We look after indoor air in offices, hotels and public halls, and fixed purifiers only clean the corner they stand in.
We need a self-driving air purifying robot that patrols a building floor, cleans the air and reports its quality.

1. Volume: 150 robots a year. The maker is a small service-robot workshop. It can't fund large injection moulds, and two fitters assemble each robot.
2. Size: at most 580 mm across and 1,150 mm high. It must turn right round in a lift lobby corner 700 mm wide.
3. Mass: at most 45 kg, for a two-person lift.
4. Duty: 8 hours of work on a charge, then unattended charging on a floor dock made to suit the robot.
5. Travel: at least 0.5 m/s on hard floors, up and down 1:12 ramps, and over 8 mm thresholds.
6. Stopped or without power, it stays put on that ramp. One person must still be able to free it and push it away.
7. Air: at least 100 m³/h through filtration to class H13, with odours removed too.
8. It measures carbon dioxide, volatile compounds, ozone, fine dust, temperature and humidity, and shows them on a touch screen.
9. It finds its way among people, furniture and glass doors, and stops before stairs.
10. Safety: our standard emergency stop button needs a 22 mm panel hole (IEC 60947-5-1). Releasing it must not restart anything. Fingers must not reach the fan (ISO 13857).
11. People will lean on it. The side edge of the top takes 200 N straight down without breakage or a fall.
12. Filter, battery and main electronics are reached without taking the outer shells off. No fasteners show from the front.

**Design reasoning**

**Turning inside 700 mm**

I plan on 40 kg, or 392 N. A three-wheeled base needs its axle well off centre to stand safely. With the axle 125 mm off, a 505 mm round body sweeps a circle of 2 × (252.5 + 125) = 755 mm, which is too much. So both driven wheels sit on the centre line, 410 mm apart. One castor stands ahead and one behind, and the body turns within its own 505 mm. Skids at its front and rear make that 540.

Four supports bring their own trouble. At the foot of a 1:12 ramp the wheels must drop about 7 mm between the castors. Rigid wheels would hang in the air there.

**Keeping the tyres on the floor**

The body stands on the castors, and the drives ride on a sprung trailing arm. The arm is one 4.76 mm steel piece, cut, bent and painted. Its pivot is 95 mm ahead of the axle and 50 mm above the floor. It lets the wheels drop 7.4 mm and rise 10.4 mm.

Two 2.2 N/mm springs, compressed 14.8 mm, give 65 N. On their longer arm that is 65 × 135/95 = 92 N at the tyres. The drives' own weight brings the total to about 150 N. The low pivot also turns each newton of forward thrust into 50/95 = 0.53 N more on the tyres.

Separate arms for the two wheels would let the body roll on its springs at every touch. The single arm keeps it level up to 150 N × 0.205 m = 31 N m.

**Ramps, thresholds and a dead robot**

- **Ramp:** climbing 1:12 takes 33 N, plus about 8 N of rolling drag, or 1.5 N m a wheel. The 45 W gearmotors give 2.7 N m at 76 rpm, which is 0.6 m/s on 150 mm wheels.
- **Threshold:** with both castors trailing, the front one carries 242 × 195/340 = 139 N. At 75 mm across it needs 139 × 23.1/29.5 = 109 N to climb 8 mm. That is 4.1 N m a wheel, above the rating but under the 6 N m peak. It asks for friction of 109/207 = 0.53. To climb the same edge themselves, the tyres need 33.7/67 = 0.50.
- **Bearings:** each wheel has two 6001 bearings in its own housing. The tyre's middle lies 1 mm outside the outer bearing's middle, so the gearhead carries torque and little else.
- **Holding:** spring-applied brakes of 0.05 N m act through 51:1, giving 2.5 N m a wheel. The ramp asks for 1.2.

To free the robot, a twist-lock knob at the rear pulls a Bowden cable to each brake lever. Both sheaths end on a bracket that rides on the arm, so the arm's swing doesn't pull the wires. One cable through both levers in a row would need twice the 8 mm stroke.

**Air in all round, out at the top**

A flat round filter of 274 mm offers 0.059 m² and needs an air space on both sides. A cylinder of 274 × 102 mm offers π × 0.274 × 0.102 = 0.088 m² and takes air straight from a perforated band around it. I take the cylinder, with H13 paper and carbon.

The band and its door have 594 holes of 3.8 mm, about 67 cm² in all. At 100 m³/h the air enters at about 4 m/s. A 190 mm centrifugal fan sits above the filter and blows through a duct to a slotted grille. Its 50 W motor is rated at 0.12 N m at 3,000 rpm, or 38 W at the shaft.

The filter passes between the rear posts with 4 mm to spare on each side. Ramps and a wedge on the door then lift it 5.5 mm and squeeze its 10.5 mm gasket by 2.8 mm. With the filter out, 6 mm slots in the fan deck keep fingers 4.8 + 17 = 22 mm from the blades. ISO 13857 asks for 10 mm, or 20 where children can reach.

**A frame inside, a skin outside**

Load-bearing shells would lose strength at every service opening. Instead, a 6.35 mm aluminium base plate carries four 20 × 20 mm slotted posts, and three laser-cut decks are fixed to them.

The skin is 3 mm ABS. Injection moulds of this size are ruled out, so the shells are vacuum formed and routed. That asks for draft (3 degrees on the skirt's foot), rounded corners and a tower split into stacked rings. Flanges inside the joints hide the screws.

Only the ultrasonic sensor holder earns a mould. It is small, and 23 a robot makes 3,450 a year. Curved blocks, ledges and wedges are printed.

**Seeing glass, people and stairs**

Glass defeats light-based sensing, so 23 ultrasonic pairs ring the body. Infrared rangers and a depth camera look out through tinted windows. Another camera pans under a dome; its servo has 0.2 N m for about 35 g and the drag of the lead, which is still to be measured.

Two sensors read the floor about 270 mm ahead of the front castor. Four more look out from under the hem.

**Power and leads**

The load is 125 W. A 25.6 V, 45 Ah lithium iron phosphate pack with a tenth held back gives 1,152 × 0.9/125 = 8.3 hours. Its 10 kg sits low, on the base plate. Two sprung contacts hang 14 mm above the floor and rise up to 6 mm on the dock's strips.

Power climbs beside one rear post and signals beside the other. Every lead to the head parts at a socket in the fan deck. The motor leads have slack at the arm.

The stop button drops a latch and cuts the wheels, fan and servo. Only a separate reset switch brings them back.

**Building it and getting back in**

The arm is built first with its drives, then the base is set on it. Decks, electronics and shells are stacked upward, each plugged in as it goes on. The head and top cover follow, then battery, filter and doors.

In service, the rear window opens on the battery, a hatch on the computer and boards, and a door on the filter. The arm drops out on five screws once the release wires are freed and the motors unplugged.

**Check against the brief**

1. **Tooling:** met; one small mould. The two fitters' hours are to be timed.
2. **Size and turning:** met; 505 mm across the body and 540 over the skids (580 allowed), 1,018 mm high (1,150), turning within 540 mm (700).
3. **Mass:** about 40 kg by estimate, and about 42 with the larger pack of item 4; to be weighed.
4. **Duty:** missed once the pack has aged. A new one gives 8.3 hours, if the estimated 125 W holds. The margin is only 4%, and at 80% of its capacity 6.6 hours are left. Before release the load must be measured and the pack enlarged to suit: 55 Ah still gives 55 × 25.6 × 0.8 × 0.9/125 = 8.1 hours at 80% of its capacity, and adds about 2 kg. Such a pack is about 180 × 55/45 = 220 mm long instead of 180, and room for it and its plugs, between the drive board and the rear window, is still to be found. The model still has the 45 Ah pack. The dock isn't part of this design, and docking is to be tested.
5. **Travel:** speed and ramp torque are met. At a ramp's foot the arm has only 7.4 − 6.9 = 0.5 mm of drop to spare, which tyre wear uses up, so its lower stop needs a longer stay. Threshold grip is to be tested going forwards, with the larger pack, which asks for friction of 118/212 = 0.56. In reverse the threshold is missed: the thrust unloads the tyres, and 8 mm would need friction of at least 109/93 = 1.2. The route program must therefore turn the robot on the spot and take every threshold forwards.
6. **Holding and pushing:** brake torque is met; facing downhill, the tyres need friction of 33/133 = 0.25. The knob's pull and the push against the freed gearmotors are to be tested.
7. **Air:** the bought cartridge is of class H13; its seal, the flow and how well its carbon removes odours are to be tested.
8. **Measuring and display:** the touch screen and the dust sensor are fitted. The air board measures the other five quantities: a photoacoustic sensor takes carbon dioxide, temperature and humidity, and two of heated metal oxide take volatile compounds and ozone. The model shows every board bare. The readings are to be tested, ozone above all, since other gases disturb such a sensor.
9. **Navigation and stairs:** to be tested. On the level, stopping from 0.6 m/s in 130 mm takes 55 N, and the tyres then carry only 121 N, so friction must reach 0.46, or 58/119 = 0.49 with the larger pack. Down a 1:12 ramp that pack would make it 92/101 = 0.91, so the robot must drive slower there.
10. **Stop and fan guard:** the button's hole (22.5 mm) and the fan guard (22 mm against 20) are met. The latch circuit isn't in the model yet; it must be drawn, then tested against a restart.
11. **Leaning:** 200 N on the rim, 215 mm out, makes 43 N m, above the 31 that keeps the body level. The far tyre lifts, and the robot settles about 3 degrees over on its stops. The joint load then acts (392 × 21 + 200 × 262)/592 = 102 mm out, inside the tyre's 205. The side ledge's bond sees 200/4,600 = 0.04 MPa. The cover itself is to be tested. The rear of the top is weaker: 200 N there puts 100 × 29/13 = 223 MPa on the camera's cradle, which could bend it for good. It must be made thicker: 2.5 mm steel sees 100 × 29/35 = 83 MPa.
12. **Access and looks:** met; all outside screws are toward the rear.

The weakest point is a level push at the head. With the mass centred and the castors trailing, (392 − 150) × 145/965 = 36 N starts to rock the robot forward, and it leans 3 degrees before the arm meets its stop. By then the mass, some 420 mm up, has moved 21 mm forward, and on the castors alone 392 × 124/965 = 50 N would tip it. Skids at the corners help only over a diagonal. So one more steel skid stands straight ahead and one behind, each reaching 270 mm from the middle, 13 mm above the floor. The robot comes down on it at 6 degrees, with the mass 44 mm forward, and a steady push must then reach 392 × 226/965 = 92 N to tip it. At the foot of a ramp the skid still clears the slope by 13 − 125/12 = 2.6 mm. The whole weight on its tip makes 392 × 67/136 = 193 MPa in its upper bend, under the steel's 235, but only at rest. A sudden landing at least doubles that and would bend it, so the skid needs thicker steel: 8 mm sees 2 × 392 × 67/384 = 137 MPa. Toward the sides these two skids don't help, and less is enough. Straight sideways the robot leans 3 degrees onto its stops, and 392 × (205 − 21)/965 = 75 N tips it over a tyre. Over the line from a tyre to a corner skid, which then runs 152 mm from the mass, it takes only about 392 × 152/965 = 62 N. A sudden push adds the robot's own swing, and tips it sooner. The handling instructions must say so, but that is no cure when 40 kg can fall on someone. This stays open: the buyer must say what push it has to bear, and the corner skids must reach farther out, or the mass sit lower, to suit. Before release push tests from every side must prove the skids. The castors themselves must stay where they are, or the tyres would hang at the foot of a ramp.

design.py (build123d, millimetres) builds the pieces and their assembly, and ends with product, the parts list, where each made piece names the folder of its shop programs. Its other words: bodies: what moves as one, the first standing still; joins: how the copies of a body hold; joints: a tree, each at 0 in the pose drawn; stops: copies that meet at the end of a range; couples: gears, screws, belts and cables; rolls: how it runs on the floor; springs: their two ends; cables: drawn only; order: each copy with the way it comes from, and how far; show: about six seconds of the product at work; along: threaded on before the wire is fixed; yearly: how many are made in a year; spec: the ratings, loads, sizes and flows of such a product; drives: what moves each axis. Part 1 of 5:

FILE: design.py
import math
from functools import cache

from build123d import *


SIDES = (1, -1)  # the robot faces -y, so its left side is +x
UP, DOWN = (0, 0, 1), (0, 0, -1)
ON_BASE = (Align.CENTER, Align.CENTER, Align.MIN)
HANGING = (Align.CENTER, Align.CENTER, Align.MAX)
CLEAR = {2: 2.4, 3: 3.4, 4: 4.5, 5: 5.5, 6: 6.6}  # clearance holes for screws
PITCH = {2: 0.4, 3: 0.5, 4: 0.7, 5: 0.8, 6: 1, 10: 1, 16: 1.5, 19: 1, 22: 1.5}
CLINCH_HOLE = {4: 5.4, 5: 6.4}  # for self-clinching nuts
SUNK_D = {4: 9, 6: 13.5}  # countersinks
BOND = 0.15  # glue line

# ---------------------------------------------------------------- body shells
# Angles round the body count from the face toward +x. A profile is an outer face: (radius, height, corner radius).
WALL = 3
FLOOR_GAP = 30
LOW_RING_Z, MID_RING_Z, HEAD_Z = (338, 384), (597, 637), 773
SKIRT_TOP = 345  # the shells lap on steps and end in flanges
LOW_STAY, MID_STAY = 45, 30  # spacers that carry the lower ring and the band
STAY_WASHER = (12, 4.3, 1)
LOW_RING_TOP = SKIRT_TOP + STAY_WASHER[2] + LOW_STAY + WALL
BAND_FLOOR = MID_RING_Z[0] + WALL + MID_STAY
FILTER_SEAT, HEAD_FLOOR = 645, 765
HEAD_R, HEAD_FLARE = 200, 0.08
SKIRT = [(252.5, FLOOR_GAP, 0), (247.3, 128, 20), (198, 332, 8), (192.5, 337, 4), (192, SKIRT_TOP, 6), (0, SKIRT_TOP, 0)]  # 3 degrees on the foot
LOW_RING = [(197.5, LOW_RING_Z[0], 0), (194, 380, 7), (189, 384, 4), (188.5, LOW_RING_TOP, 6), (0, LOW_RING_TOP, 0)]
WAIST = [(193.5, LOW_RING_Z[1], 0), (190, 440, 900), (187.5, MID_RING_Z[0], 6), (0, MID_RING_Z[0], 0)]
MID_RING = [(0, MID_RING_Z[0], 0), (188.5, MID_RING_Z[0], 6), (190.5, MID_RING_Z[1], 0)]
BAND = [(0, FILTER_SEAT - WALL, 0), (133, FILTER_SEAT - WALL, 4), (141, BAND_FLOOR, 7), (186, BAND_FLOOR, 6), (186.5, 637.5, 3),
        (190, 641.5, 7), (HEAD_R, HEAD_Z, 0)]
HEAD = [(0, HEAD_FLOOR, 0), (195.5, HEAD_FLOOR, 5), (196, HEAD_Z, 2), (HEAD_R, HEAD_Z + 4.5, 6), (HEAD_R + 200 * HEAD_FLARE, HEAD_Z + 204.5, 0)]
FLANGE_R, HEAD_FLANGE_R = 160, 179  # openings in the flanges
STAY_R, STAY_ANGLES = 170, (58, 150, -150, -58)
HEAD_SCREW_R, HEAD_SCREW_ANGLES = 185, (25, 85, 140, -140, -85, -25)

# Side lines of the head: (y, height, corner radius).
RIM = [(-260, 798, 0), (-166, 815, 12), (-65, 928, 12), (14, 925, 40), (56, 965, 25), (260, 965, 0)]
RIM_LIP, RIM_ROLL = 2.5, 6.5
PLATEAU_Z = 965
COVER = [(-230, 802, 0), (-165, 814, 6), (-64, 927, 8), (65, 905, 95), (112, PLATEAU_Z, 8), (230, PLATEAU_Z, 0)]
COVER_GAP = 1
BANK, BANK_Y = [(160, 910, 0), (204, 925, 6), (230, 925, 0)], (-58, 100)  # the shelf's sides turn up to the rim: a profile, and how far it runs
COVER_EDGE = [*COVER[:3], (78, BANK[-1][1], 0), *COVER[4:]]
FACE_LEAN = math.degrees(math.atan2(COVER[2][1] - COVER[1][1], COVER[2][0] - COVER[1][0]))
FACE = Plane((0, *COVER[1][:2]), (1, 0, 0), Vector(UP).rotate(Axis.X, FACE_LEAN))  # x across, y up the face, z out of it
SCREEN_AT, SCREEN_OPENING = (0, 77), (141, 114)
LIGHT_SLOT, LIGHT_SLOT_AT = (27, 6.5), (134, 127)
SPEAKER_AT, SPEAKER_D, SPEAKER_HOLE_D = (139, 98), 40, 2.5
SPEAKER_HOLES = [(8.5, 4, -12), (17.5, 8, 10)]  # radius, count, first angle
EYE_AT, EYE_D = (-109, 95), 12
GRILLE_LEAN = 32
GRILLE = Plane((0, 73, 934), (1, 0, 0), Vector(UP).rotate(Axis.X, GRILLE_LEAN))
GRILLE_SLOT, GRILLE_PITCH, GRILLE_COUNT = (29.5, 3.4), (33.6, 6.4), (5, 13)
DOME_Y, DOME_R, DOME_WALL = 166, 44, 2
COLLAR_R, COLLAR_BORE, COLLAR_H, COLLAR_SEAT, COLLAR_EDGE = 46, 64, 14, 9, 1
COLLAR_SCREWS = [(38 * math.cos(a), 38 * math.sin(a)) for a in map(math.radians, (90, 210, 330))]
MIC_AT, MIC_HOLE_D = (87, 156), 5

SONAR_D, SONAR_PITCH, SONAR_HOLE_D, PRESENCE_D = 16, 24, 16.5, 16
SONAR_CAN, SONAR_BOARD = 12.3, (45, 20, 1.6)  # depth of the module's board behind the skin, and its size
HOLDER_D, HOLDER_BORE, HOLDER_PILOT, HOLDER_CROWN, HOLDER_DRAFT = 20, 16.6, 1.75, 185, 0.1
HOLDER_H = SONAR_CAN - WALL - 0.1
FOOT_SONARS = (SKIRT, 83, (-55, -34.5, -16, 0, 16, 34.5, 55))  # shell, height, angles
LOW_SONARS = (LOW_RING, 358, (-28.5, 0, 28.5))
MID_SONARS = (MID_RING, 614, (-75, -19, 19, 75))
HEAD_SONARS = (HEAD, 789, (-66, -37, -13, 13, 37, 66))
REAR_SONARS = (*FOOT_SONARS[:2], (152, 180, 208))
INTAKE_D, INTAKE_ROWS = 3.8, range(652, 749, 12)
INTAKE_COLUMNS = range(-115, 116, 5)
DOOR_COLUMNS = range(135, 226, 5)  # the filter door at the rear
DOOR_HALF, DOOR_SILL, DOOR_GAP = 166, 644.8, 0.5
DOOR_BLOCK, DOOR_BLOCK_T, DOOR_BLOCK_R, INSERT_HOLE = (50, 20), 8, 186, 5  # for an M4 heat-set insert
PEG, PEG_HOLE, BLOCK_PEGS = (3, 2.5), 3.2, [(-27, -6), (-27, 6)]  # pegs locate what is bonded to a shell
DOOR_SCREW_ANGLE, DOOR_SCREW_Z = 126, (670, 742)
HATCH, HATCH_SCREW_ANGLE, HATCH_SCREW_Z = (125, 125, 402, 578, 8), 143, (416, 564)  # the service hatch at the rear
SLIT, SLIT_Z, SLIT_T = (54, 6.4), 616, 6
SLIT_BACK, SLIT_TAP = 173, 9

# Windows seen along y: half width below and above, lower and upper edge, corner radius.
FRONT_PANE, WAIST_PANE = (166, 141, 155, 227, 8), (75, 63, 403, 478, 7)
BEZEL = (3, 5)  # the frames round these two lap so far over the shell and over the pane
REAR_PANE, BATTERY_PORT = [(150, 122, 8), (186, 152, 8), (132, 326, 8)], (142, 108, 130, 319, 8)  # the rear window is the battery's door
WINDOW_SCREW_ANGLE, WINDOW_SCREW_Z = 140, (175, 290)
PANE_GAP, MASK_LAP, LINER_T = 0.3, 8, 2
# Openings seen along y: (x, height, width, depth).
FRONT_LIGHTS = [(0, 187, 66, 31), (110, 187, 58, 31), (-110, 187, 58, 31)]
FRONT_RANGER_SLOTS = [(0, 215, 32, 12), (105, 215, 29, 12), (-105, 215, 29, 12)]
STAIR_X = 55
STAIR_SLOTS = [(side * STAIR_X, 196, 30, 24) for side in SIDES]
WAIST_LIGHTS = [(0, 457, 62, 23)]
DEPTH_SLOT = [(0, 423, 108, 30)]
BAFFLE, BAFFLE_DEPTH = (50, 50, 438.5, 442.5, 0), 10
FRONT_DIFFUSER, WAIST_DIFFUSER, DIFFUSER_ANGLES = (38, 38, 166, 207, 0), (38, 38, 443, 474, 0), (-29, 0, 29)
STOP_Z, STOP_HOLE_D, SWITCH_ANGLE, SWITCH_HOLE_D = 865, 22.5, -155, 19.5  # 22 mm panel hole of IEC 60947-5-1
RESET_Z = 905  # above the main switch
RELEASE_ANGLE, RELEASE_Z, RELEASE_HOLE_D = -134, 310, 10.5  # the knob that frees the wheels

# ---------------------------------------------------------------- running gear
WHEEL_R, WHEEL_W, TRACK = 75, 35, 410
CASTOR_Y, CASTOR_D, CASTOR_H, CASTOR_TRAIL, CASTOR_PLATE_T = 170, 75, 100, 25, 2.5
CASTOR_HOLES = [(x, y) for x in (-26, 26) for y in (-31, 31)]
# The body stands on both castors. The drives ride on the rocker, a sprung trailing arm whose pivot lies low and ahead of the axle:
# the tyres carry 150 N at rest, and each newton of thrust presses them down by another half.
PIVOT_Y, PIVOT_Z, PIVOT_D, ROCKER_SWING = -95, 50, 10, (-4.4, 6.4)
ROCKER_T, ROCKER_BEND, ROCKER_HALF, ROCKER_FLOOR, ROCKER_TOP = 4.76, 5, 170, 30, 106
ROCKER_Y, PAN_FRONT, ARM_W = (-108, 56), -42, 36  # the pan is cut back between its arms, where the front castor swivels
CHEEK = [(ROCKER_Y[0], ROCKER_FLOOR, 0), (ROCKER_Y[1], ROCKER_FLOOR, 0), (ROCKER_Y[1], 70, 20), (32, ROCKER_TOP, 8), (-32, ROCKER_TOP, 8), (ROCKER_Y[0], 60, 8)]
TONGUE_W, TONGUE_Y, TONGUE_Z, TONGUE_SLOT = 76, (72, 118), 90.5, (100, 10, 22)  # the tongue meets the stops; its slot: y, width, length
TONGUE = [(0, ROCKER_FLOOR, 0), (TONGUE_Y[0], ROCKER_FLOOR, ROCKER_BEND + ROCKER_T), (TONGUE_Y[0], TONGUE_Z, ROCKER_BEND), (TONGUE_Y[1], TONGUE_Z, 0)]
BUFFER, BUFFER_SEAT = (20, 16, 8), 4  # a rubber stop: across its foot and its tip, and its height
BUMP_STOPS, DROOP_STOP, DROOP_STAY = [(side * 22, 88) for side in SIDES], (0, 98), 50
SPRINGS, SEAT_FLANGE, SEAT_SPIGOT, SEAT_LEAD = [(side * 140, 40) for side in SIDES], (27, 2), (20, 10), 2  # a seat's steps: diameter, height
ROCKER_SPRING = (25, 2.2, 9, 101)  # outside, wire, active coils and free length: 2.2 N/mm
HANGER_X, HANGER_T, HANGER_W = ROCKER_HALF + 1.4, 12, 26
HANGER_SLOT, HANGER_WASHER = CLEAR[5] + 2, (10, 5.3, 1)  # each hanger is set to its cheek, 1 mm either way
HANGER_EARS, HANGER_FILLET, HANGER_SCREWS = (66, 8), 7, 52
BUSH_OD, BUSH_L = 12, 6  # short, so that a cheek may lean by a degree
PIN_HEAD, PIN_L, PIN_GROOVE = (16, 3), 21.5, (18.4, 19.5, 9.6)  # groove of DIN 471 10 x 1: from, to, diameter
PIN_FITS = (PIVOT_D + 0.04, PIVOT_D - 0.07)  # pressed into the cheek, running in the bush
MOTOR_D, MOTOR_L, MOTOR_BOSS, MOTOR_PCD, MOTOR_SHAFT = 42, 157, 25, 32, 8
MOTOR_SOCKETS = {"motor": (18, 0, -108), "encoder": (16, 0, -150)}
BRAKE_AT, BRAKE_REACH, BRAKE_SWING = -130, 46, 10  # the brake's hand release: where it is hinged, its length and its swing
BRAKE_EYE, EYE_HOLE, NIPPLE, NIPPLE_SPIGOT = (10, 6), 4.2, (7, 7), (3.9, 4)  # the lever's eye and the nipple that sits in it: diameter, length
RELEASE_TRAVEL = round(BRAKE_REACH * math.radians(BRAKE_SWING))
# Each lever has a Bowden cable of its own. Both sheaths are anchored in a bracket on the rocker, between the levers, so each wire draws its lever
# inward, toward its encoder. The bracket leans: one sheath passes under the right lever, the other over the left.
SHEATH_D, SHEATH_BEND, WIRE_D, WIRE_HOLE = 4, 7, 1.5, 2  # a sheath bends at seven diameters' radius
RELEASE_BRACKET, RELEASE_HEEL, RELEASE_LEAN, RELEASE_HOLES = (28, 57), 7, 12, [(0, y) for y in (17, 28)]
RELEASE_FOOT, RELEASE_DOWEL, RELEASE_DOWEL_HOLE, RELEASE_DOWELS = 34, (2.5, 8), 2.8, [(x, 17) for x in (-9, 9)]  # the dowels are pressed into the pan
SHEATH_STOP, SHEATH_SOCKET = (5, 8, 12, 11), 8  # thread, across flats, head and stud; how deep the sheath sits in it
CLIP_Y, CLIP_W, CLIP_T, CLIP_BEND, CLIP_HOLE, CLIP_SCREW, CLIP_END, CLIP_GAP = 24, 10, 1.2, 1, 4.4, 10, 15, 0.2  # the P-clip on the pan
# Along the axle, from the gearbox's face.
MOTOR_PLATE_D, MOTOR_PLATE_T, MOTOR_PLATE_BORE, MOTOR_PLATE_SEAT = 66, 5, 19, 2.7
MOTOR_PLATE_FITS = (MOTOR_PLATE_D - 0.04, MOTOR_BOSS + 0.06)  # in the housing, round the motor's boss
HOUSING_D, HOUSING_NOSE_D, HOUSING_LIP_D, HOUSING_PCD = 70, 38, 24, 56
HOUSING_FROM, HOUSING_FLANGE, HOUSING_TO = 3.5, 15, 39.5
BEARING_BORE, BEARING_OD, BEARING_W, BEARING_SHOULDER, BEARING_AT = 12, 28, 8, 17, (14, 30)  # 6001, ISO 15
BEARING_SEAT = BEARING_OD - 0.02  # N7
SPACER = (16, BEARING_BORE + 0.2, BEARING_AT[1] - BEARING_AT[0] - BEARING_W)
HOUSING_GROOVE = (29.4, 1.3)  # DIN 472 28 x 1.2
AXLE_FROM, AXLE_TO, AXLE_COLLAR, AXLE_SOCKET, AXLE_TAP = 4.5, 50.5, 18, 20, 14
SET_SCREW_AT, MOTOR_FLAT = 9.3, 3
AXLE_D = 11.99  # the inner rings are clamped on it
KEY, KEY_AT, KEY_SEAT, KEYWAY_TO = (10, 4), 44.5, 3.5, 7.8  # DIN 6885 A 4 x 4 x 10
HUB_FROM, HUB_FLANGE, HUB_TO = 38, (40.5, 46.5), 51
HUB_D, HUB_PILOT, HUB_PCD, WHEEL_WEB = 54, 24, 42, 4
HUB_SPIGOT = HUB_PILOT - 0.06
EDGE = 0.5  # lead-in chamfers

# ---------------------------------------------------------------- frame
BASE_Z, BASE_T, BASE_R, BASE_END_R, BASE_END_Y = 125, 6.35, 240, 225, (-95, 180)
BASE_TOP = BASE_Z + BASE_T
WHEEL_NOTCH, WHEEL_GAP = 146, 3
LEG_ANGLES, LEG_R, LEG_W, LEG_FLANGE, LEG_TOE, SKID_Z = (42, 134, -134, -42), 218, 36, 36, 32, 13
LEG_HOLES, SKIRT_BUFFER, SKIRT_BUFFER_Z = [(-10, 24), (10, 24)], (25, 20, 30), 50
END_SKID_R, END_SKID_TIP, END_SKID_LEAN, END_SKID_FLANGE, END_SKID_HOLES = 210, 270, 21, 42, [(0, 14), (0, 32)]  # radii of its upper bend and its tip
POST, POST_CORE, POST_TAP = 20, 4.2, 14  # 20 x 20 profile, slot 6
POST_PIN_HOLE = 5.1  # takes the tip of a bracket's screw, and so sets the deck's height
DOWEL, DOWEL_OUT = (6, 16), 9  # stands in a post's slot, and keeps it from turning
POST_HOLE = (POST + 2, POST + 2)  # in the band's floor
POST_SLOT = [(3.1, 10), (3.1, 8.2), (5.5, 8.2), (5.5, 6.6), (2.8, 3.9)]
POSTS = [(112, -112, 90), (-112, -112, 90), (151, 62, 180), (-151, 62, 0)]  # x, y, the way that its brackets point
ANGLE, ANGLE_T, ANGLE_HOLE = 25, 3, 16
DECK_T, DECK_R = 3.04, 180
DECK_FLAT, DECK_FLAT_ANGLE = 174, 138  # where the hatch's blocks pass the upper deck
DECK_TOPS = (SKIRT_TOP - WALL, MID_RING_Z[0] - WALL)
FAN_DECK_T, FAN_DECK_R = 4.76, 192
POST_TOP = HEAD_FLOOR - FAN_DECK_T
GROMMET_D, GROMMET_LIP, GROMMET_SLEEVE = 30, 2.5, (28, 7)  # the grommets are slit, and go round leads that have their plugs on
RISERS, RISER_SLOT = [(side * 161, 22) for side in SIDES], 12  # signals run up beside the left rear post, power beside the right
SLIT_FEED = (-52, -130)
# The head's leads end at panel sockets in the fan deck: thread, place.
SOCKETS = {"Fan socket": (16, (-159, 6)), "Supply socket": (16, (-159, 36)), "Bus socket": (16, (156, -24)),
           "HDMI socket": (22, (158, 35)), "USB socket": (22, (158, 3))}
SOCKET_ENDS, SOCKET_PLAY = (-22, 14), 0.5
DECK_VENTS = [(x, 120) for x in (-55, 0, 55)]
BASE_GROMMETS = [(side * x, y) for x, y in ((135, -58), (125, 98)) for side in SIDES]
BATTERY, BATTERY_Y, BATTERY_PLAY = (200, 180, 175), 33, 0.5
STEEL_T, STEEL_BEND, TRAY_LIP, STRAP_W, STRAP_FOOT, PAD_GAP = 1.52, 1.6, 25, 44, 26, 5.2
STRAP_PAD, TRAY_GUIDE = (50, 40, 6), 55
STRAP_TOP = STEEL_T + BATTERY[2] + PAD_GAP
STRAP_HOLES = [(side * (BATTERY[0] / 2 + 18), y) for side in SIDES for y in (-12, 12)]
BATTERY_STOP_Y, BATTERY_STOP_H, BATTERY_STOP_HOLES = 190, 30, [(x, 26) for x in (-20, 20)]
FUSE_PLACE, FUSE_HOLES = (-114, 150), [(x, 0) for x in (-22, 22)]
# The contacts hang below the skirt, and ride up onto two strips on the dock's floor plate.
CONTACT_X, CONTACT_Y, CONTACT_Z, CONTACT_TRAVEL, CONTACT_CONE = 90, 92, 14, 6, 3
CONTACT_BLOCK, CONTACT_BACK, CONTACT_BORE, CONTACT_SCREWS = (36, 20, 25), 15, 8.2, 24
CONTACT_PIN = [(5, -12, 0), (8, 0, 26), (10, 26, 34), (16, 34, 38)]  # diameter, from, to
CONTACT_SPRING = (13, 0.8, 14, 22)  # outside, wire, fitted and free length
CONTACT_TOP = CONTACT_Z + CONTACT_PIN[-1][2]

# ---------------------------------------------------------------- electrics
BRACKET_T, BRACKET_BEND, BRACKET_FOOT = 3.04, 4, 26
FOOT_HOLES = [(x, 17) for x in (-20, 20)]
LAMP_BRACKETS = [(-28.5, 204), (0, 204), (28.5, 204)]  # angle, radius
LAMP_BRACKET, LAMP_UP, RANGER_UP = (54, 94), 56, 83
CONTACT_BRACKET = (54, BASE_Z - CONTACT_TOP + CONTACT_BLOCK[1])
FLOOR_LAMPS = [(30, 168), (-30, 168), (118, 224), (-118, 224)]
# From 0.6 m/s the robot stops in 130 mm. It reverses at 0.15 m/s, stops in 15 mm, and does so only over floor that it has just crossed, or onto its dock.
# Four drop sensors look out under the skirt's hem: 170 mm ahead of each tyre, in line with its outer edge, and 50 mm behind the rear castor.
DROP_ANGLES, DROP_R = (52.5, -52.5, 152, -152), 179
DROP_STEM, DROP_FOOT, DROP_HOLES = 28, 30, [(x, 22) for x in (-7, 7)]
DROP_KNEE, DROP_LEAN, DROP_OUT, DROP_BAR = 33, -35, 17, (48, 18)
# Two stair sensors look down through the front window, at the floor 270 mm ahead of the front castor.
STAIR_Y, STAIR_KNEE, STAIR_LEAN, STAIR_OUT, STAIR_BAR = -168, 87, 45, 22, (160, 20)
RANGER_HOLES, RANGER_EAR = [(-18.5, 0), (18.5, 0)], 1.5
DEPTH_BRACKET, DEPTH_Y, DEPTH_CAMERA, DEPTH_HOLES = (70, 130), -133, (90, 25, 25), [(-22.5, 0), (22.5, 0)]
DEPTH_LEAN, DEPTH_UP, WAIST_LAMP_UP = 12, 91, 119  # it leans forward, and sees the floor from 0.5 m on
CARRIER, CARRIER_Y, CARRIER_HOLES = (236, 220), -70, [(x, 17) for x in (-95, 0, 95)]
PC, PC_Y, PC_FLANGE_T = (176, 104, 50), 20, 2
PC_HOLES = [(x, y) for x in (-97, 97) for y in (-36, 36)]
BOARD_T, BOARD_HOLE, BOARD_STAND, PLUG_H = 1.6, 3.2, 8, 6
# A board: its size, its screw holes, and its sockets by name.
DRIVE_BOARD = ((190, 70), [(x, y) for x in (-70, 70) for y in (-30, 30)], {
    "power": (-52, 25), "right motor": (-20, 26), "brakes": (0, 30), "left motor": (20, 26), "battery": (43, 29), "bus": (57, 29),
    **{f"{hand} {name}": (side * x, y) for hand, side in (("left", 1), ("right", -1)) for name, x, y in (
        ("encoder", 85, 29), ("rear drop", 89, 14), ("rear lamp", 89, 2), ("drop", 89, -10), ("lamp", 85, -29))},
    "rear ranger": (76, 14), "rear sonars": (80, 1), **{name: (15 * (k - 3.5), -29) for k, name in enumerate((
        "front lamps", "right ranger", "right stair", "front ranger", "service", "left stair", "left ranger", "sonars"))}})
POWER_BOARD = ((140, 130), [(x, y) for x in (-65, 65) for y in (-60, 60)], {
    "battery": (-52, -52), "charge": (-32, -52), "drive": (-12, -52), "computer": (25, -56), "controller": (48, -56), "brakes": (6, -56),
    "fan": (48, -44), "servo": (62, -34), "switch": (-54, 58), "reset": (-43, 58), "stop": (-30, 58), "monitor": (-12, 58), "screen": (50, 58)})
NODE_SOCKET_PITCH = 12.2
NODE_BOARD = ((90, 55), [(x, y) for x in (-41, 41) for y in (-23.5, 23.5)], {
    **{name: (NODE_SOCKET_PITCH * (k - 2.5), -22) for k, name in enumerate(("supply", "usb", "i2c 1", "i2c 2", "lamps", "bus 1"))},
    **{name: (NODE_SOCKET_PITCH * (k - 2.5), 22) for k, name in enumerate(("servo", "analog 1", "analog 2", "i2c 3", "i2c 4", "bus 2"))},
    "servo supply": (40, -12)})
AIR_BOARD = ((80, 40), [(x, y) for x in (-35.5, 35.5) for y in (-15.5, 15.5)], {"bus": (23, -15), "dust": (-23, -15)})
LAMP_BOARD = ((50, 18), [(-13.5, 0), (13.5, 0)], {"in": (-21.5, 0), "out": (21.5, 0)})
POWER_BOARD_AT, NODE_BOARD_AT, DRIVE_BOARD_Y, HEAD_BOARD_Y = (-46, 150), (72, 130), -104, -47
AIR_BOX, AIR_BOX_Y, AIR_BOX_WALL, AIR_BOX_ROOF = (92, 104, 24), -151, 2.5, 10
AIR_BOX_PILOTS, AIR_BOARD_UP, DUST_UP, AIR_LEAD_UP = [(-36, 12), (36, 12)], 71, 25, 38
DUST_SENSOR, DUST_HOLES = (41, 41, 12), [(-15, -15), (15, 15)]

# ---------------------------------------------------------------- air path and head fittings
FILTER_D, FILTER_BORE, FILTER_H, FILTER_GASKET = 274, 180, 102, (12, 10.5)
# The filter slides in loose. Two ramps lift its front and a wedge on the door its rear, which squeezes the gasket by a quarter.
FILTER_LIFT, RAMP_ANGLES, RAMP_W, RAMP_TIP, RAMP_LUG = 5.5, (26, -26), 20, 0.8, 16
RAMP_R, RAMP_PEGS, WEDGE_R = (106, 127, FILTER_D / 2 + 0.5, 145, 150), (116, 126), (112, 130)  # tip, land, lug, and the foot's two faces
INLET_PCD, INLET_FLANGE = 162, 1
GUARD_RADII, GUARD_SLOT, GUARD_SPOKE = range(7, 68, 10), 6, 5  # ISO 13857: 6 mm slots, 20 mm from the blades
IMPELLER_D, IMPELLER_Z, FAN_PCD = 190, (12, 57), 58  # heights above the fan deck
FAN_STAY, FAN_MOUNT, FAN_STAY_R = 55, 15, 106
BRIDGE_T, BRIDGE_ARM, BRIDGE_HUB = 3.04, 18, 84
DUCT_PLAN = [(-125, -120, 108), (125, -120, 108), (125, 142, 60), (-125, 142, 60)]
DUCT_DRAFT, DUCT_EDGE, DUCT_FLANGE, DUCT_STEP_Z = 3, 8, 13, 852
DUCT_SCREWS = [(0, -128), (133, 10), (-133, 10), (55, 150), (-55, 150)]
DUCT_MOUTH, SEAL_GAP, SEAL_W = (0, 75, 170, 80), 5.7, 10
SEAL_T = 8
FAN_LEAD_AT, FAN_LEAD_D, FAN_LEAD_HOLE_D = (6, 830), 5.5, 20  # the hole passes the lead's M12 plug
PILLARS, PILLAR_D, PILLAR_TAP = [(160, -42), (-160, -42), (34, 164), (-34, 164)], 10, 14
PILLAR_TOP, STUD_HOLE = 911, 8  # the steel fittings under the top cover lie here, with rubber grommets that snap onto the pillars' studs
PILLAR_L = PILLAR_TOP - 2 - HEAD_FLOOR
STUD = [(5, 0), (5, 5.6), (6.4, 6.5), (6.4, 7), (3.6, 9.5)]  # diameter, height above the shoulder
LEDGE_R, LEDGE_Z, LEDGE_FOOT, LEDGE_SPAN, LEDGE_ANGLE, LEDGE_GAP = 196, 890, 5, 40, 93, 0.15  # ledges inside the head carry the cover's sides
CHIN_R, CHIN_Z, CHIN_HALF = 190, (781, 801), 30  # and its front lip; heights: its foot, and the top of the notches for the sensors
LUG_R, LUG_ANGLES, LUG_H, LUG_SCREW_Z, LUG_BORE = 197, (150, -150), 24, 946, 10
BOSS_FOOT, BOSS_D, BOSS_H, BOSS_SEAT = (20, 2), 11, 14, (20.2, 1)  # the seats are routed in the top cover
BOSS_RISE = BOSS_H - BOSS_SEAT[1]
FACE_BOSSES = [(x, y) for x in (-97, 97) for y in (32, 122)]
SCREEN_BODY, SCREEN_GASKET, SCREEN_SOCKETS = (165, 130, 11), 3, (60, 24, 14)
FACE_PLATE, FACE_BAR, FACE_FLANGE_TO, FACE_WINDOW = (214, 20), (344, 126), -26, (90, 30, 118)
FACE_LEG_W, FACE_LEG_GAP = 120, 0.5
CRADLE_HALF, CRADLE_W, CRADLE_FOOT, CRADLE_BOSS_X = 48, 42, 24, 63
SERVO, SERVO_HORN, SERVO_HOLES, HORN_HOLES = (34, 20, 23), (16, 3), [(-7, -7), (21, 7)], [(-5.5, 0), (5.5, 0)]
CAMERA_MOUNT, CAMERA_BACK, CAMERA_UP, CAMERA_HOLES = (24, 60), 12, 47, [(-9, 0), (9, 0)]


# ================================================================ outlines
def shifted(line, by):
    """A line of corners moved to its left, with its corner radii about the same centres."""
    ways = [(Vector(*b[:2]) - Vector(*a[:2])).normalized() for a, b in zip(line, line[1:])]
    moved = []
    for (u, v, r), before, after in zip(line, ways[:1] + ways, ways + ways[-1:]):
        step = Vector(-before.Y - after.Y, before.X + after.X) * (by / (1 + before.dot(after)))
        moved.append((u + step.X, v + step.Y, r and r - by * math.copysign(1, before.cross(after).Z)))
    return moved


def inset(corners, by):
    """A closed, anticlockwise outline moved inward."""
    return shifted([corners[-1], *corners, corners[0]], by)[1:-1]


def rounded(corners):
    """A face through corners (u, v, radius)."""
    turns = []
    for before, (u, v, r), after in zip(corners[-1:] + corners, corners, corners[1:] + corners[:1]):
        at = Vector(u, v)
        a, b = (Vector(*before[:2]) - at).normalized(), (Vector(*after[:2]) - at).normalized()
        half = math.radians(a.get_angle(b)) / 2
        turns.append([at + a * r / math.tan(half), at + (a + b).normalized() * (r / math.sin(half) - r), at + b * r / math.tan(half)] if r else [at])
    with BuildLine(mode=Mode.PRIVATE) as outline:
        for turn, following in zip(turns, turns[1:] + turns[:1]):
            if len(turn) == 3:
                ThreePointArc(*turn)
            Line(turn[-1], following[0])
    face = Face(outline.wire())
    return face if face.normal_at().Z > 0 else -face


def strip(line, thickness):
    """The section of a sheet that lies on the left of a line."""
    return rounded(line + shifted(line, thickness)[::-1])


def half_section(*points):
    """The section of a turned piece, from points (radius, z)."""
    return Plane.XZ * rounded([(*point, 0)[:3] for point in points])


def inner(profile, wall=WALL):
    """The inner face of a shell, its open end cut level."""
    line = shifted(profile, wall)
    for end, next_in in ((0, 1), (-1, -2)):
        if profile[end][0]:
            (r, z, _), (r1, z1, _) = line[end], line[next_in]
            line[end] = (r + (r1 - r) * (profile[end][1] - z) / (z1 - z), profile[end][1], 0)
    return line


def shell_section(profile):
    return Plane.XZ * rounded(profile + inner(profile)[::-1])


def on_shell(profile, angle, z):
    """The place that touches a shell at that angle and height: x level, y upward, z outward."""
    (r0, z0, _), (r1, z1, _) = next((a, b) for a, b in zip(profile, profile[1:]) if a[1] <= z < b[1])
    slope = (r1 - r0) / (z1 - z0)
    return Rot(Z=angle) * Plane((0, -r0 - slope * (z - z0), z), (1, 0, 0), (0, -1, -slope)).location


def polar(radius, angle):
    return radius * math.sin(math.radians(angle)), -radius * math.cos(math.radians(angle))


def bolt_circle(diameter):
    return [polar(diameter / 2, 45 + 90 * k) for k in range(4)]


def height_on(line, y):
    (y0, z0, _), (y1, z1, _) = next((a, b) for a, b in zip(line, line[1:]) if a[0] <= y < b[0])
    return z0 + (z1 - z0) * (y - y0) / (y1 - y0)


def under(line, down_to=700, half=270):
    """All that lies under a side line of the head."""
    return Solid.extrude(Plane.YZ.offset(-half) * rounded([*line, (line[-1][0], down_to, 0), (line[0][0], down_to, 0)]), (2 * half, 0, 0))


def plan_outline(line, beyond, stations):
    """Arcs, seen from above, that follow the flaring head at the height of a side line."""

    def radius(y):
        return HEAD_R + HEAD_FLARE * (height_on(line, y) - HEAD[3][1]) + beyond

    front, rear = -radius(-HEAD_R), radius(HEAD_R)
    ends = [front, *stations, rear]
    between = [y for a, b in zip(ends, ends[1:]) for y in (a, (a + b) / 2)][1:]
    half = [(0, front), *[(math.sqrt(radius(y) ** 2 - y * y), y) for y in between], (0, rear)]
    with BuildLine(mode=Mode.PRIVATE) as outline:
        for k in range(0, len(half) - 1, 2):
            ThreePointArc(*half[k:k + 3])
        mirror(about=Plane.YZ)
    return Face(outline.wire())


def rim_outline():
    return plan_outline(RIM, RIM_LIP, (-166, -116, -65, 12, 60))


def cover_outline():
    return plan_outline(COVER_EDGE, -WALL - COVER_GAP, [COVER[1][0], -115, *(corner[0] for corner in COVER_EDGE[2:5])])


def under_cover(depth, down_to=700):
    """All that lies more than that depth under the top cover's outer face."""
    bank = shifted(BANK, -depth)
    with BuildPart(mode=Mode.PRIVATE) as body:
        revolve(half_section((0, down_to), (bank[-1][0], down_to), *bank[::-1], (0, bank[0][1])), Axis.Z)
        add(under([(y, PLATEAU_Z, 0) for y in BANK_Y], down_to), mode=Mode.INTERSECT)
        add(under(shifted(COVER, -depth), down_to))
    return body.part


def head_bore(z):
    """The radius of what is bonded inside the head's wall."""
    return HEAD_R + HEAD_FLARE * (z - HEAD[3][1]) - WALL - BOND


def pane_outline(pane, smaller=0):
    below, above, z0, z1, r = pane
    return rounded(inset([(below, z0, r), (above, z1, r), (-above, z1, r), (-below, z0, r)], smaller))


def opening(x, y, width, depth, r=2):
    return rounded([(x + i * width / 2, y + j * depth / 2, r) for i, j in ((1, -1), (1, 1), (-1, 1), (-1, -1))])


def through_front(outline, way=-1):
    """An outline (x, z) drawn out from the body's axis to the front, or with way 1 to the rear."""
    return Solid.extrude(Plane.XZ * outline, (0, way * 270, 0))


@cache
def flange_opening():
    """The opening in a shell's flange, with bays for the posts and the cable risers."""
    with BuildSketch(mode=Mode.PRIVATE) as outline:
        Circle(FLANGE_R)
        with Locations(*[post[:2] for post in POSTS]):
            Circle(17.5)
        with Locations(*RISERS):
            Circle(GROMMET_D / 2 + GROMMET_LIP + 0.5)
    return outline.face()


def sonar_places(sonars):
    profile, z, angles = sonars
    return [on_shell(profile, angle, z) for angle in angles]


def sonar_holes(sonars):
    return [place * Pos(side * SONAR_PITCH / 2, 0) for place in sonar_places(sonars) for side in SIDES]


def intake_holes(columns):
    return [on_shell(BAND, angle, z) for angle in columns for z in INTAKE_ROWS]


def speaker_holes():
    return [(side * (SPEAKER_AT[0] + x), SPEAKER_AT[1] + y) for side in SIDES for r, count, first in SPEAKER_HOLES
            for x, y in (polar(r, first + 360 * k / count) for k in range(count))]


def spots(places, holes):
    return [place * Pos(*hole) for place in places for hole in holes]


def bores(places, diameter, depth=4 * WALL):
    """Cutters for holes, each centred on its place."""
    cutter = Solid.make_cylinder(diameter / 2, depth, Plane.XY.offset(-depth / 2))
    return [(place if isinstance(place, Location) else Pos(*place)) * cutter for place in places]


FLIP = Rot(X=180)
STAYS = [polar(STAY_R, angle) for angle in STAY_ANGLES]
HEAD_SCREWS = [polar(HEAD_SCREW_R, angle) for angle in HEAD_SCREW_ANGLES]
DOOR_SCREWS, HATCH_SCREWS, WINDOW_SCREWS = (
    [on_shell(shell, side * angle, z) * Rot(Z=90 - 90 * side) for side in SIDES for z in heights] for shell, angle, heights in (
        (BAND, DOOR_SCREW_ANGLE, DOOR_SCREW_Z), (WAIST, HATCH_SCREW_ANGLE, HATCH_SCREW_Z), (SKIRT, WINDOW_SCREW_ANGLE, WINDOW_SCREW_Z)))
RAMP_PEG_AT = [(*polar(radius, angle), FILTER_SEAT - WALL) for angle in RAMP_ANGLES for radius in RAMP_PEGS]
PRESENCE_AT = on_shell(HEAD, 0, HEAD_SONARS[1])
STOP_AT, SWITCH_AT, RESET_AT = on_shell(HEAD, 180, STOP_Z), on_shell(HEAD, SWITCH_ANGLE, STOP_Z), on_shell(HEAD, SWITCH_ANGLE, RESET_Z)
RELEASE_AT = on_shell(SKIRT, RELEASE_ANGLE, RELEASE_Z)
CRADLE_BOSSES = [(side * CRADLE_BOSS_X, DOME_Y) for side in SIDES]
LUG_SEATS, LUG_SCREWS = [polar(LUG_R, angle) for angle in LUG_ANGLES], [on_shell(HEAD, angle, LUG_SCREW_Z) for angle in LUG_ANGLES]
AIR_BOX_AT = Plane((0, AIR_BOX_Y, POST_TOP - AIR_BOX[1]), (1, 0, 0), (0, -1, 0)).location
AIR_BOX_SCREWS = [(x, AIR_BOX_Y - out) for x, out in AIR_BOX_PILOTS]
SKIRT_CONE = [(*corner[:2], 0) for corner in SKIRT[1:3]]
SKIRT_SIDE, WAIST_SIDE = ([*shell[:2], (*shell[2][:2], 0)] for shell in (SKIRT, WAIST))
MASK_DEPTH = WALL + BOND
DIFFUSER_DEPTH = MASK_DEPTH + LINER_T + BOND


# ================================================================ the skin
def make_skirt():
    with BuildPart() as skirt:
        revolve(shell_section(SKIRT), Axis.Z)
        extrude(Pos(Z=SKIRT_TOP) * flange_opening(), WALL, dir=DOWN, mode=Mode.SUBTRACT)
        add(bores([(*stay, SKIRT_TOP) for stay in STAYS], CLEAR[4]), mode=Mode.SUBTRACT)
        add([through_front(pane_outline(FRONT_PANE)), through_front(pane_outline(BATTERY_PORT), 1)], mode=Mode.SUBTRACT)
        add(bores(sonar_holes(FOOT_SONARS) + sonar_holes(REAR_SONARS), SONAR_HOLE_D) + bores(WINDOW_SCREWS, CLEAR[4]), mode=Mode.SUBTRACT)
        add(bores([RELEASE_AT], RELEASE_HOLE_D), mode=Mode.SUBTRACT)
    return skirt.part


def make_lower_ring():
    with BuildPart() as ring:
        revolve(shell_section(LOW_RING), Axis.Z)
        extrude(Pos(Z=LOW_RING_TOP) * flange_opening(), WALL, dir=DOWN, mode=Mode.SUBTRACT)
        add(bores([(*stay, LOW_RING_TOP) for stay in STAYS], CLEAR[4]), mode=Mode.SUBTRACT)
        add(bores(sonar_holes(LOW_SONARS), SONAR_HOLE_D), mode=Mode.SUBTRACT)
    return ring.part


def make_waist():
    with BuildPart() as waist:
        revolve(shell_section(WAIST), Axis.Z)
        extrude(Pos(Z=MID_RING_Z[0]) * flange_opening(), WALL, dir=DOWN, mode=Mode.SUBTRACT)
        add(bores([(*stay, MID_RING_Z[0]) for stay in STAYS], CLEAR[4]), mode=Mode.SUBTRACT)
        add([through_front(pane_outline(WAIST_PANE)), through_front(pane_outline(HATCH), 1)], mode=Mode.SUBTRACT)
        add(bores(spots(HATCH_SCREWS, BLOCK_PEGS), PEG_HOLE), mode=Mode.SUBTRACT)
    return waist.part


def make_service_hatch():
    """Behind it stand the computer, the power board and the main controller."""
    with BuildPart() as hatch:
        revolve(shell_section(WAIST), Axis.Z)
        add(through_front(pane_outline(HATCH, DOOR_GAP), 1), mode=Mode.INTERSECT)
        add(bores(HATCH_SCREWS, CLEAR[4]), mode=Mode.SUBTRACT)
    return hatch.part


def slit_outline():
    return opening(0, SLIT_Z, *SLIT)


def make_middle_ring():
    with BuildPart() as ring:
        revolve(shell_section(MID_RING), Axis.Z)
        extrude(Pos(Z=MID_RING_Z[0]) * flange_opening(), WALL, dir=UP, mode=Mode.SUBTRACT)
        add(bores([(*stay, MID_RING_Z[0]) for stay in STAYS], CLEAR[4]), mode=Mode.SUBTRACT)
        add(bores(sonar_holes(MID_SONARS), SONAR_HOLE_D), mode=Mode.SUBTRACT)
        add(through_front(slit_outline()), mode=Mode.SUBTRACT)
    return ring.part


def door_outline(smaller=0):
    return rounded(inset([(DOOR_HALF, DOOR_SILL, 6), (DOOR_HALF, HEAD_Z + 20, 6), (-DOOR_HALF, HEAD_Z + 20, 6), (-DOOR_HALF, DOOR_SILL, 6)], smaller))


def doorway(smaller=0):
    """The door's outline through the rear wall, clear of the filter's seat."""
    return through_front(door_outline(smaller), 1) - Solid.make_cylinder(FILTER_D / 2 + 10, 1000)


def make_intake_band():
    """Its floor closes the intake from the electronics below, and the raised middle carries the filter."""
    with BuildPart() as band:
        revolve(shell_section(BAND), Axis.Z)
        for x, y, _ in POSTS:
            extrude(Pos(Z=BAND_FLOOR - 1) * opening(x, y, *POST_HOLE), 12, dir=UP, mode=Mode.SUBTRACT)
        add(bores([(*riser, BAND_FLOOR) for riser in RISERS], GROMMET_D, 20), mode=Mode.SUBTRACT)
        add(bores([(*stay, BAND_FLOOR) for stay in STAYS], CLEAR[4]), mode=Mode.SUBTRACT)
        add(doorway(), mode=Mode.SUBTRACT)
        add(bores(spots(DOOR_SCREWS, BLOCK_PEGS) + RAMP_PEG_AT, PEG_HOLE), mode=Mode.SUBTRACT)
        add(bores(intake_holes(INTAKE_COLUMNS), INTAKE_D), mode=Mode.SUBTRACT)
    return band.part


def make_filter_door():
    with BuildPart() as door:
        revolve(shell_section(BAND), Axis.Z)
        add(doorway(DOOR_GAP), mode=Mode.INTERSECT)
        add(bores(DOOR_SCREWS, CLEAR[4]) + bores(intake_holes(DOOR_COLUMNS), INTAKE_D), mode=Mode.SUBTRACT)
    return door.part


def make_door_block():
    """Pegged and bonded inside a shell beside its opening; the door or the hatch is screwed to its free end."""
    (length, height), radius, depth = DOOR_BLOCK, DOOR_BLOCK_R, DOOR_BLOCK_T
    with BuildPart() as block:
        with BuildSketch(Plane.XZ) as section:
            with Locations((0, -WALL - radius)):
                Circle(radius)
                Circle(radius - depth, mode=Mode.SUBTRACT)
            with Locations((depth - length / 2, 0)):
                Rectangle(length, length, mode=Mode.INTERSECT)
            fillet(section.vertices(), 1.5)
        extrude(amount=height / 2, both=True)
        with Locations((0, 0, -WALL)):
            Hole(INSERT_HOLE / 2, 2 * depth)
        with Locations(*[(x, y, math.sqrt(radius ** 2 - x ** 2) - radius - WALL) for x, y in BLOCK_PEGS]):
            Cylinder(PEG[0] / 2, 2 * PEG[1])
    return block.part


def rim_edges(part, side):
    """The upper edges of the head's flaring wall: side 0 is its inner face, 1 its outer."""
    walls = [face for face in part.faces().filter_by(GeomType.CONE) if face.bounding_box().size.Z > 100]
    wall = sorted(walls, key=lambda face: face.bounding_box().max.Y)[side]
    return [edge for edge in wall.edges() if edge.bounding_box().min.Z > HEAD_SONARS[1]]


def make_head_shell():
    with BuildPart() as head:
        Cylinder(HEAD_R + 40, 1000, align=ON_BASE)
        add(under(shifted(RIM, -WALL), -1), mode=Mode.SUBTRACT)  # leaves the rolled lip
        revolve(half_section(*HEAD, (0, HEAD[-1][1])), Axis.Z)
        revolve(half_section(*inner(HEAD), (0, HEAD[-1][1])), Axis.Z, mode=Mode.SUBTRACT)
        add(under(RIM), mode=Mode.INTERSECT)
        for side, radius in ((0, RIM_ROLL), (1, RIM_ROLL - WALL)):
            fillet(rim_edges(head.part, side), radius)
        extrude(rim_outline(), 1000, dir=UP, mode=Mode.INTERSECT)
        add(bores([(0, 0, HEAD_FLOOR)], 2 * HEAD_FLANGE_R) + bores([(*at, HEAD_FLOOR) for at in HEAD_SCREWS], CLEAR[4]), mode=Mode.SUBTRACT)
        add(bores(sonar_holes(HEAD_SONARS), SONAR_HOLE_D) + bores([PRESENCE_AT], PRESENCE_D), mode=Mode.SUBTRACT)
        add(bores([STOP_AT], STOP_HOLE_D) + bores([SWITCH_AT, RESET_AT], SWITCH_HOLE_D) + bores(LUG_SCREWS, CLEAR[4]), mode=Mode.SUBTRACT)
    return head.part


def face_openings():
    return [opening(*SCREEN_AT, *SCREEN_OPENING), *(opening(side * LIGHT_SLOT_AT[0], LIGHT_SLOT_AT[1], *LIGHT_SLOT) for side in SIDES)]

def make_top_cover():
    with BuildPart() as cover:
        add(under_cover(0))
        add(under_cover(WALL), mode=Mode.SUBTRACT)
        extrude(cover_outline(), 1000, dir=UP, mode=Mode.INTERSECT)
        with BuildSketch(FACE):
            add(face_openings())
            with Locations(*speaker_holes()):
                Circle(SPEAKER_HOLE_D / 2)
            with Locations(EYE_AT):
                Circle(EYE_D / 2)
        extrude(amount=-2 * WALL, mode=Mode.SUBTRACT)
        with BuildSketch(GRILLE):
            with GridLocations(*GRILLE_PITCH, *GRILLE_COUNT):
                SlotOverall(*GRILLE_SLOT)
        extrude(amount=15, both=True, mode=Mode.SUBTRACT)
        with BuildSketch(Plane.XY.offset(PLATEAU_Z)):
            with Locations(MIC_AT):
                Circle(MIC_HOLE_D / 2)
            with Locations((0, DOME_Y)):
                Circle(COLLAR_BORE / 2)
                with Locations(*COLLAR_SCREWS):
                    Circle(CLEAR[3] / 2)
        extrude(amount=-WALL, mode=Mode.SUBTRACT)
        seats = [FACE.location * Pos(*at, -WALL) for at in FACE_BOSSES] + [(*at, PLATEAU_Z - WALL) for at in CRADLE_BOSSES + LUG_SEATS]
        add(bores(seats, BOSS_SEAT[0], 2 * BOSS_SEAT[1]), mode=Mode.SUBTRACT)
    return cover.part


def layer(side, depth, thickness, outline, openings, way, screws=()):
    """A part of a window: it follows a shell's side, from that depth under the skin."""
    with BuildPart() as part:
        revolve(Plane.XZ * strip(shifted(side, depth), thickness), Axis.Z)
        add(through_front(outline, way), mode=Mode.INTERSECT)
        for hole in openings:
            add(through_front(hole, way), mode=Mode.SUBTRACT)
        if screws:
            add(bores(screws, CLEAR[4]), mode=Mode.SUBTRACT)
    return part.part


def openings_of(holes):
    return [opening(*hole) for hole in holes]


def bezel(side, pane):
    return side, -LINER_T - BOND, LINER_T, pane_outline(pane, -BEZEL[0]), [pane_outline(pane, BEZEL[1])], -1


LAYERS = {
    "Front window": (SKIRT_CONE, 0, WALL, pane_outline(FRONT_PANE, PANE_GAP), [], -1),
    "Front mask": (SKIRT_CONE, MASK_DEPTH, LINER_T, pane_outline(FRONT_PANE, -MASK_LAP), openings_of(FRONT_LIGHTS + FRONT_RANGER_SLOTS + STAIR_SLOTS), -1),
    "Front diffuser": (SKIRT_CONE, DIFFUSER_DEPTH, LINER_T, pane_outline(FRONT_DIFFUSER), [], -1),
    "Front bezel": bezel(SKIRT_CONE, FRONT_PANE),
    "Rear window": (SKIRT_SIDE, -LINER_T, LINER_T, rounded(REAR_PANE + [(-x, z, r) for x, z, r in REAR_PANE[::-1]]), [], 1),
    "Waist window": (WAIST_SIDE, 0, WALL, pane_outline(WAIST_PANE, PANE_GAP), [], -1),
    "Waist mask": (WAIST_SIDE, MASK_DEPTH, LINER_T, pane_outline(WAIST_PANE, -MASK_LAP), openings_of(WAIST_LIGHTS + DEPTH_SLOT), -1),
    "Waist diffuser": (WAIST_SIDE, DIFFUSER_DEPTH, LINER_T, pane_outline(WAIST_DIFFUSER), [], -1),
    "Waist bezel": bezel(WAIST_SIDE, WAIST_PANE),
}


def make_front_window():
    return layer(*LAYERS["Front window"])


def make_front_mask():
    return layer(*LAYERS["Front mask"])


def make_front_diffuser():
    return layer(*LAYERS["Front diffuser"])


def make_front_bezel():
    return layer(*LAYERS["Front bezel"])


def make_rear_window():
    return layer(*LAYERS["Rear window"], WINDOW_SCREWS)


def make_waist_window():
    return layer(*LAYERS["Waist window"])


def make_waist_mask():
    return layer(*LAYERS["Waist mask"])


def make_waist_diffuser():
    return layer(*LAYERS["Waist diffuser"])


def make_waist_bezel():
    return layer(*LAYERS["Waist bezel"])


SLIT_R = -on_shell(MID_RING, 0, SLIT_Z).position.Y


def make_light_slit():
    """A light guide: its tongue fills the slit, its shoulders are bonded to the ring, its legs carry the lamp board."""
    with BuildPart() as guide:
        with BuildSketch():
            with Locations((0, -SLIT_BACK - 7)):
                Rectangle(SLIT[0] + 10, 20, align=(Align.CENTER, Align.MAX))
            Circle(SLIT_R - WALL - 0.25, mode=Mode.INTERSECT)
            with Locations((0, -SLIT_BACK - 7)):
                Rectangle(SLIT[0] - 3, 20, align=(Align.CENTER, Align.MAX))
            Circle(SLIT_R, mode=Mode.INTERSECT)
            with Locations(*[(x, -SLIT_BACK) for x, _ in LAMP_BOARD[1]]):
                Rectangle(7, 8, align=(Align.CENTER, Align.MAX))
        extrude(amount=SLIT_T)
        add(bores([Pos(x, -SLIT_BACK, SLIT_T / 2) * Rot(X=90) for x, _ in LAMP_BOARD[1]], 3, 2 * SLIT_TAP), mode=Mode.SUBTRACT)
    return guide.part


def make_dome():
    with BuildPart() as dome:
        with BuildSketch(Plane.XZ):
            Circle(DOME_R)
            Circle(DOME_R - DOME_WALL, mode=Mode.SUBTRACT)
            Rectangle(DOME_R, DOME_R, align=Align.MIN, mode=Mode.INTERSECT)
        revolve(axis=Axis.Z)
    return dome.part


def make_dome_collar():
    seat_r = DOME_R + BOND
    with BuildPart() as collar:
        revolve(half_section((COLLAR_BORE / 2, 0), (COLLAR_R, 0), (COLLAR_R, COLLAR_H - COLLAR_EDGE), (COLLAR_R - COLLAR_EDGE, COLLAR_H),
                             (seat_r, COLLAR_H), (seat_r, COLLAR_SEAT), (COLLAR_BORE / 2, COLLAR_SEAT)), Axis.Z)
        add(bores(COLLAR_SCREWS, 3, 2 * COLLAR_H), mode=Mode.SUBTRACT)
    return collar.part


def make_sonar_holder():
    """Two drafted sleeves and a screw boss; the crowned end is bonded inside the shell, located by the module's cans. z = 0 bears on the module's board."""
    height, crown, draft = HOLDER_H, HOLDER_CROWN, HOLDER_DRAFT
    with BuildPart() as holder:
        with BuildSketch():
            Rectangle(8.4, 5)
        extrude(amount=height, taper=0.75)
        with Locations(*[(side * SONAR_PITCH / 2, 0) for side in SIDES]):
            Cone(HOLDER_D / 2, HOLDER_D / 2 - draft, height, align=ON_BASE)
            Cone(HOLDER_BORE / 2 + draft, HOLDER_BORE / 2, height, align=ON_BASE, mode=Mode.SUBTRACT)
        Cone(HOLDER_PILOT / 2, HOLDER_PILOT / 2 - draft, height, align=ON_BASE, mode=Mode.SUBTRACT)
        with Locations((0, 0, height - crown)):
            Cylinder(crown, 40, rotation=(90, 0, 0), mode=Mode.INTERSECT)
    return holder.part


# ================================================================ running gear
AXLE_FACES = [Plane((side * ROCKER_HALF, 0, WHEEL_R), UP, (side, 0, 0)).location for side in SIDES]  # x up, z outward along the axle
PIVOTS = [Plane((side * ROCKER_HALF, PIVOT_Y, PIVOT_Z), UP, (side, 0, 0)).location for side in SIDES]
HANGER_HOLES = [Pos(BASE_Z - PIVOT_Z, side * HANGER_SCREWS / 2, HANGER_T / 2) * Rot(Y=90) for side in SIDES]
SET_SCREWS = [Pos(Z=SET_SCREW_AT) * Rot(Z=angle) * Rot(Y=90) for angle in (0, 90)]  # z outward; the first bears on the shaft's flat
CASTORS = [Pos(0, -CASTOR_Y, CASTOR_H), Pos(0, CASTOR_Y, CASTOR_H)]
PAN_TOP, EYE_X = ROCKER_FLOOR + ROCKER_T, ROCKER_HALF + BRAKE_AT - BRAKE_EYE[1] / 2  # the inner faces of the levers' eyes
RELEASE_STAND = Pos(RELEASE_HEEL, BRAKE_REACH, PAN_TOP) * Rot(Z=-90)  # its foot points to +x
SHEATH_UP = [round(Vector(side * EYE_X - RELEASE_HEEL, WHEEL_R - PAN_TOP).dot(Vector(polar(1, 180 + RELEASE_LEAN))), 1) for side in SIDES]  # each in line with its eye
RELEASE_DOWEL_AT = spots([RELEASE_STAND * Pos(Z=-ROCKER_T)], RELEASE_DOWELS)
CLIP_AT = Pos(0, CLIP_Y, PAN_TOP) * Rot(Z=-90)


def make_rocker():
    """A pan with two cheeks for the drives and pivots, and a tongue for the stops."""
    outside = ROCKER_BEND + ROCKER_T
    pan = [(-ROCKER_HALF, ROCKER_TOP, 0), (-ROCKER_HALF, ROCKER_FLOOR, outside), (ROCKER_HALF, ROCKER_FLOOR, outside), (ROCKER_HALF, ROCKER_TOP, 0)]
    with BuildPart() as rocker:
        extrude(Plane.XZ.offset(-ROCKER_Y[1]) * strip(pan, ROCKER_T), ROCKER_Y[1] - ROCKER_Y[0], dir=(0, -1, 0))
        extrude(Plane.YZ * rounded(CHEEK), ROCKER_HALF, both=True, mode=Mode.INTERSECT)
        extrude(opening(0, PAN_FRONT - 50, 2 * (ROCKER_HALF - ARM_W), 100, 8), ROCKER_TOP, dir=UP, mode=Mode.SUBTRACT)
        extrude(Plane.YZ * strip(TONGUE, ROCKER_T), TONGUE_W / 2, both=True)
        fillet(rocker.edges().filter_by(Axis.Z).group_by(Axis.Y)[-1], 8)
        with BuildSketch(Plane.XY.offset(TONGUE_Z)):
            with Locations((0, TONGUE_SLOT[0])):
                SlotOverall(TONGUE_SLOT[2], TONGUE_SLOT[1], rotation=90)
        extrude(amount=ROCKER_T, mode=Mode.SUBTRACT)
        add(bores(AXLE_FACES, MOTOR_D + 0.3) + bores(spots(AXLE_FACES, bolt_circle(HOUSING_PCD)), 5), mode=Mode.SUBTRACT)
        add(bores(PIVOTS, PIVOT_D) + bores([(*at, ROCKER_FLOOR) for at in SPRINGS], 4), mode=Mode.SUBTRACT)
        add(bores([*spots([RELEASE_STAND], RELEASE_HOLES), CLIP_AT * Pos(CLIP_SCREW, 0)], 4) + bores(RELEASE_DOWEL_AT, RELEASE_DOWEL[0]), mode=Mode.SUBTRACT)
    return rocker.part


SPRING_Z = (ROCKER_FLOOR + ROCKER_T + SEAT_FLANGE[1], BASE_Z - SEAT_FLANGE[1])


def make_rocker_spring():
    outside, wire, *_ = ROCKER_SPRING
    return ring(outside, outside - 2 * wire, SPRING_Z[1] - SPRING_Z[0])


def make_spring_seat():
    """Screwed to the pan or under the base plate; its spigot centres the spring's end."""
    with BuildPart() as seat:
        for diameter, height in (SEAT_FLANGE, SEAT_SPIGOT):
            Cylinder(diameter / 2, height, align=ON_BASE)
        chamfer(seat.edges().group_by(Axis.Z)[-1], SEAT_LEAD)
        Hole(CLEAR[4] / 2)
    return seat.part


def make_pivot_hanger():
    """Its ears are screwed from below, so that the rocker drops out with the drives. x is up to the base plate, z along the pivot."""
    top = BASE_Z - PIVOT_Z
    with BuildPart() as hanger:
        with BuildSketch() as outline:
            Circle(HANGER_W / 2)
            Rectangle(top, HANGER_W, align=(Align.MIN, Align.CENTER))
            with Locations((top, 0)):
                Rectangle(*HANGER_EARS[::-1], align=(Align.MAX, Align.CENTER))
            fillet(outline.vertices().group_by(Axis.X)[-2].sort_by(Axis.Y)[1:3], HANGER_FILLET)
            Circle(BUSH_OD / 2, mode=Mode.SUBTRACT)
        extrude(amount=HANGER_T)
        chamfer(hanger.edges().filter_by(lambda e: e.geom_type == GeomType.CIRCLE and abs(2 * e.radius - BUSH_OD) < 0.1).sort_by(Axis.Z)[0], EDGE)
        with BuildSketch(*map(Plane, HANGER_HOLES)):
            SlotOverall(HANGER_SLOT, CLEAR[5])
        extrude(amount=-top, mode=Mode.SUBTRACT)
    return hanger.part


def make_pivot_pin():
    """Pressed into the rocker's cheek; the rest runs in the bush."""
    (head_d, head_t), (start, end, root) = PIN_HEAD, PIN_GROOVE
    tight, free = (d / 2 for d in PIN_FITS)
    with BuildPart() as pin:
        revolve(half_section((0, -head_t), (head_d / 2, -head_t), (head_d / 2, 0), (tight, 0), (tight, ROCKER_T - 0.3), (free, ROCKER_T), (free, start),
                             (root / 2, start), (root / 2, end), (free, end), (free, PIN_L - EDGE), (free - EDGE, PIN_L), (0, PIN_L)), Axis.Z)
    return pin.part


def make_motor_plate():
    with BuildPart() as plate:
        Cylinder(MOTOR_PLATE_FITS[0] / 2, MOTOR_PLATE_T, align=ON_BASE)
        chamfer(plate.edges().group_by(Axis.Z)[-1], EDGE)
        Cylinder(MOTOR_PLATE_FITS[1] / 2, MOTOR_PLATE_SEAT, align=ON_BASE, mode=Mode.SUBTRACT)
        Hole(MOTOR_PLATE_BORE / 2)
        with Locations(*bolt_circle(HOUSING_PCD)):
            Hole(CLEAR[5] / 2)
        with Locations(*[(*at, MOTOR_PLATE_T) for at in bolt_circle(MOTOR_PCD)]):
            CounterSinkHole(CLEAR[4] / 2, SUNK_D[4] / 2, counter_sink_angle=90)
    return plate.part
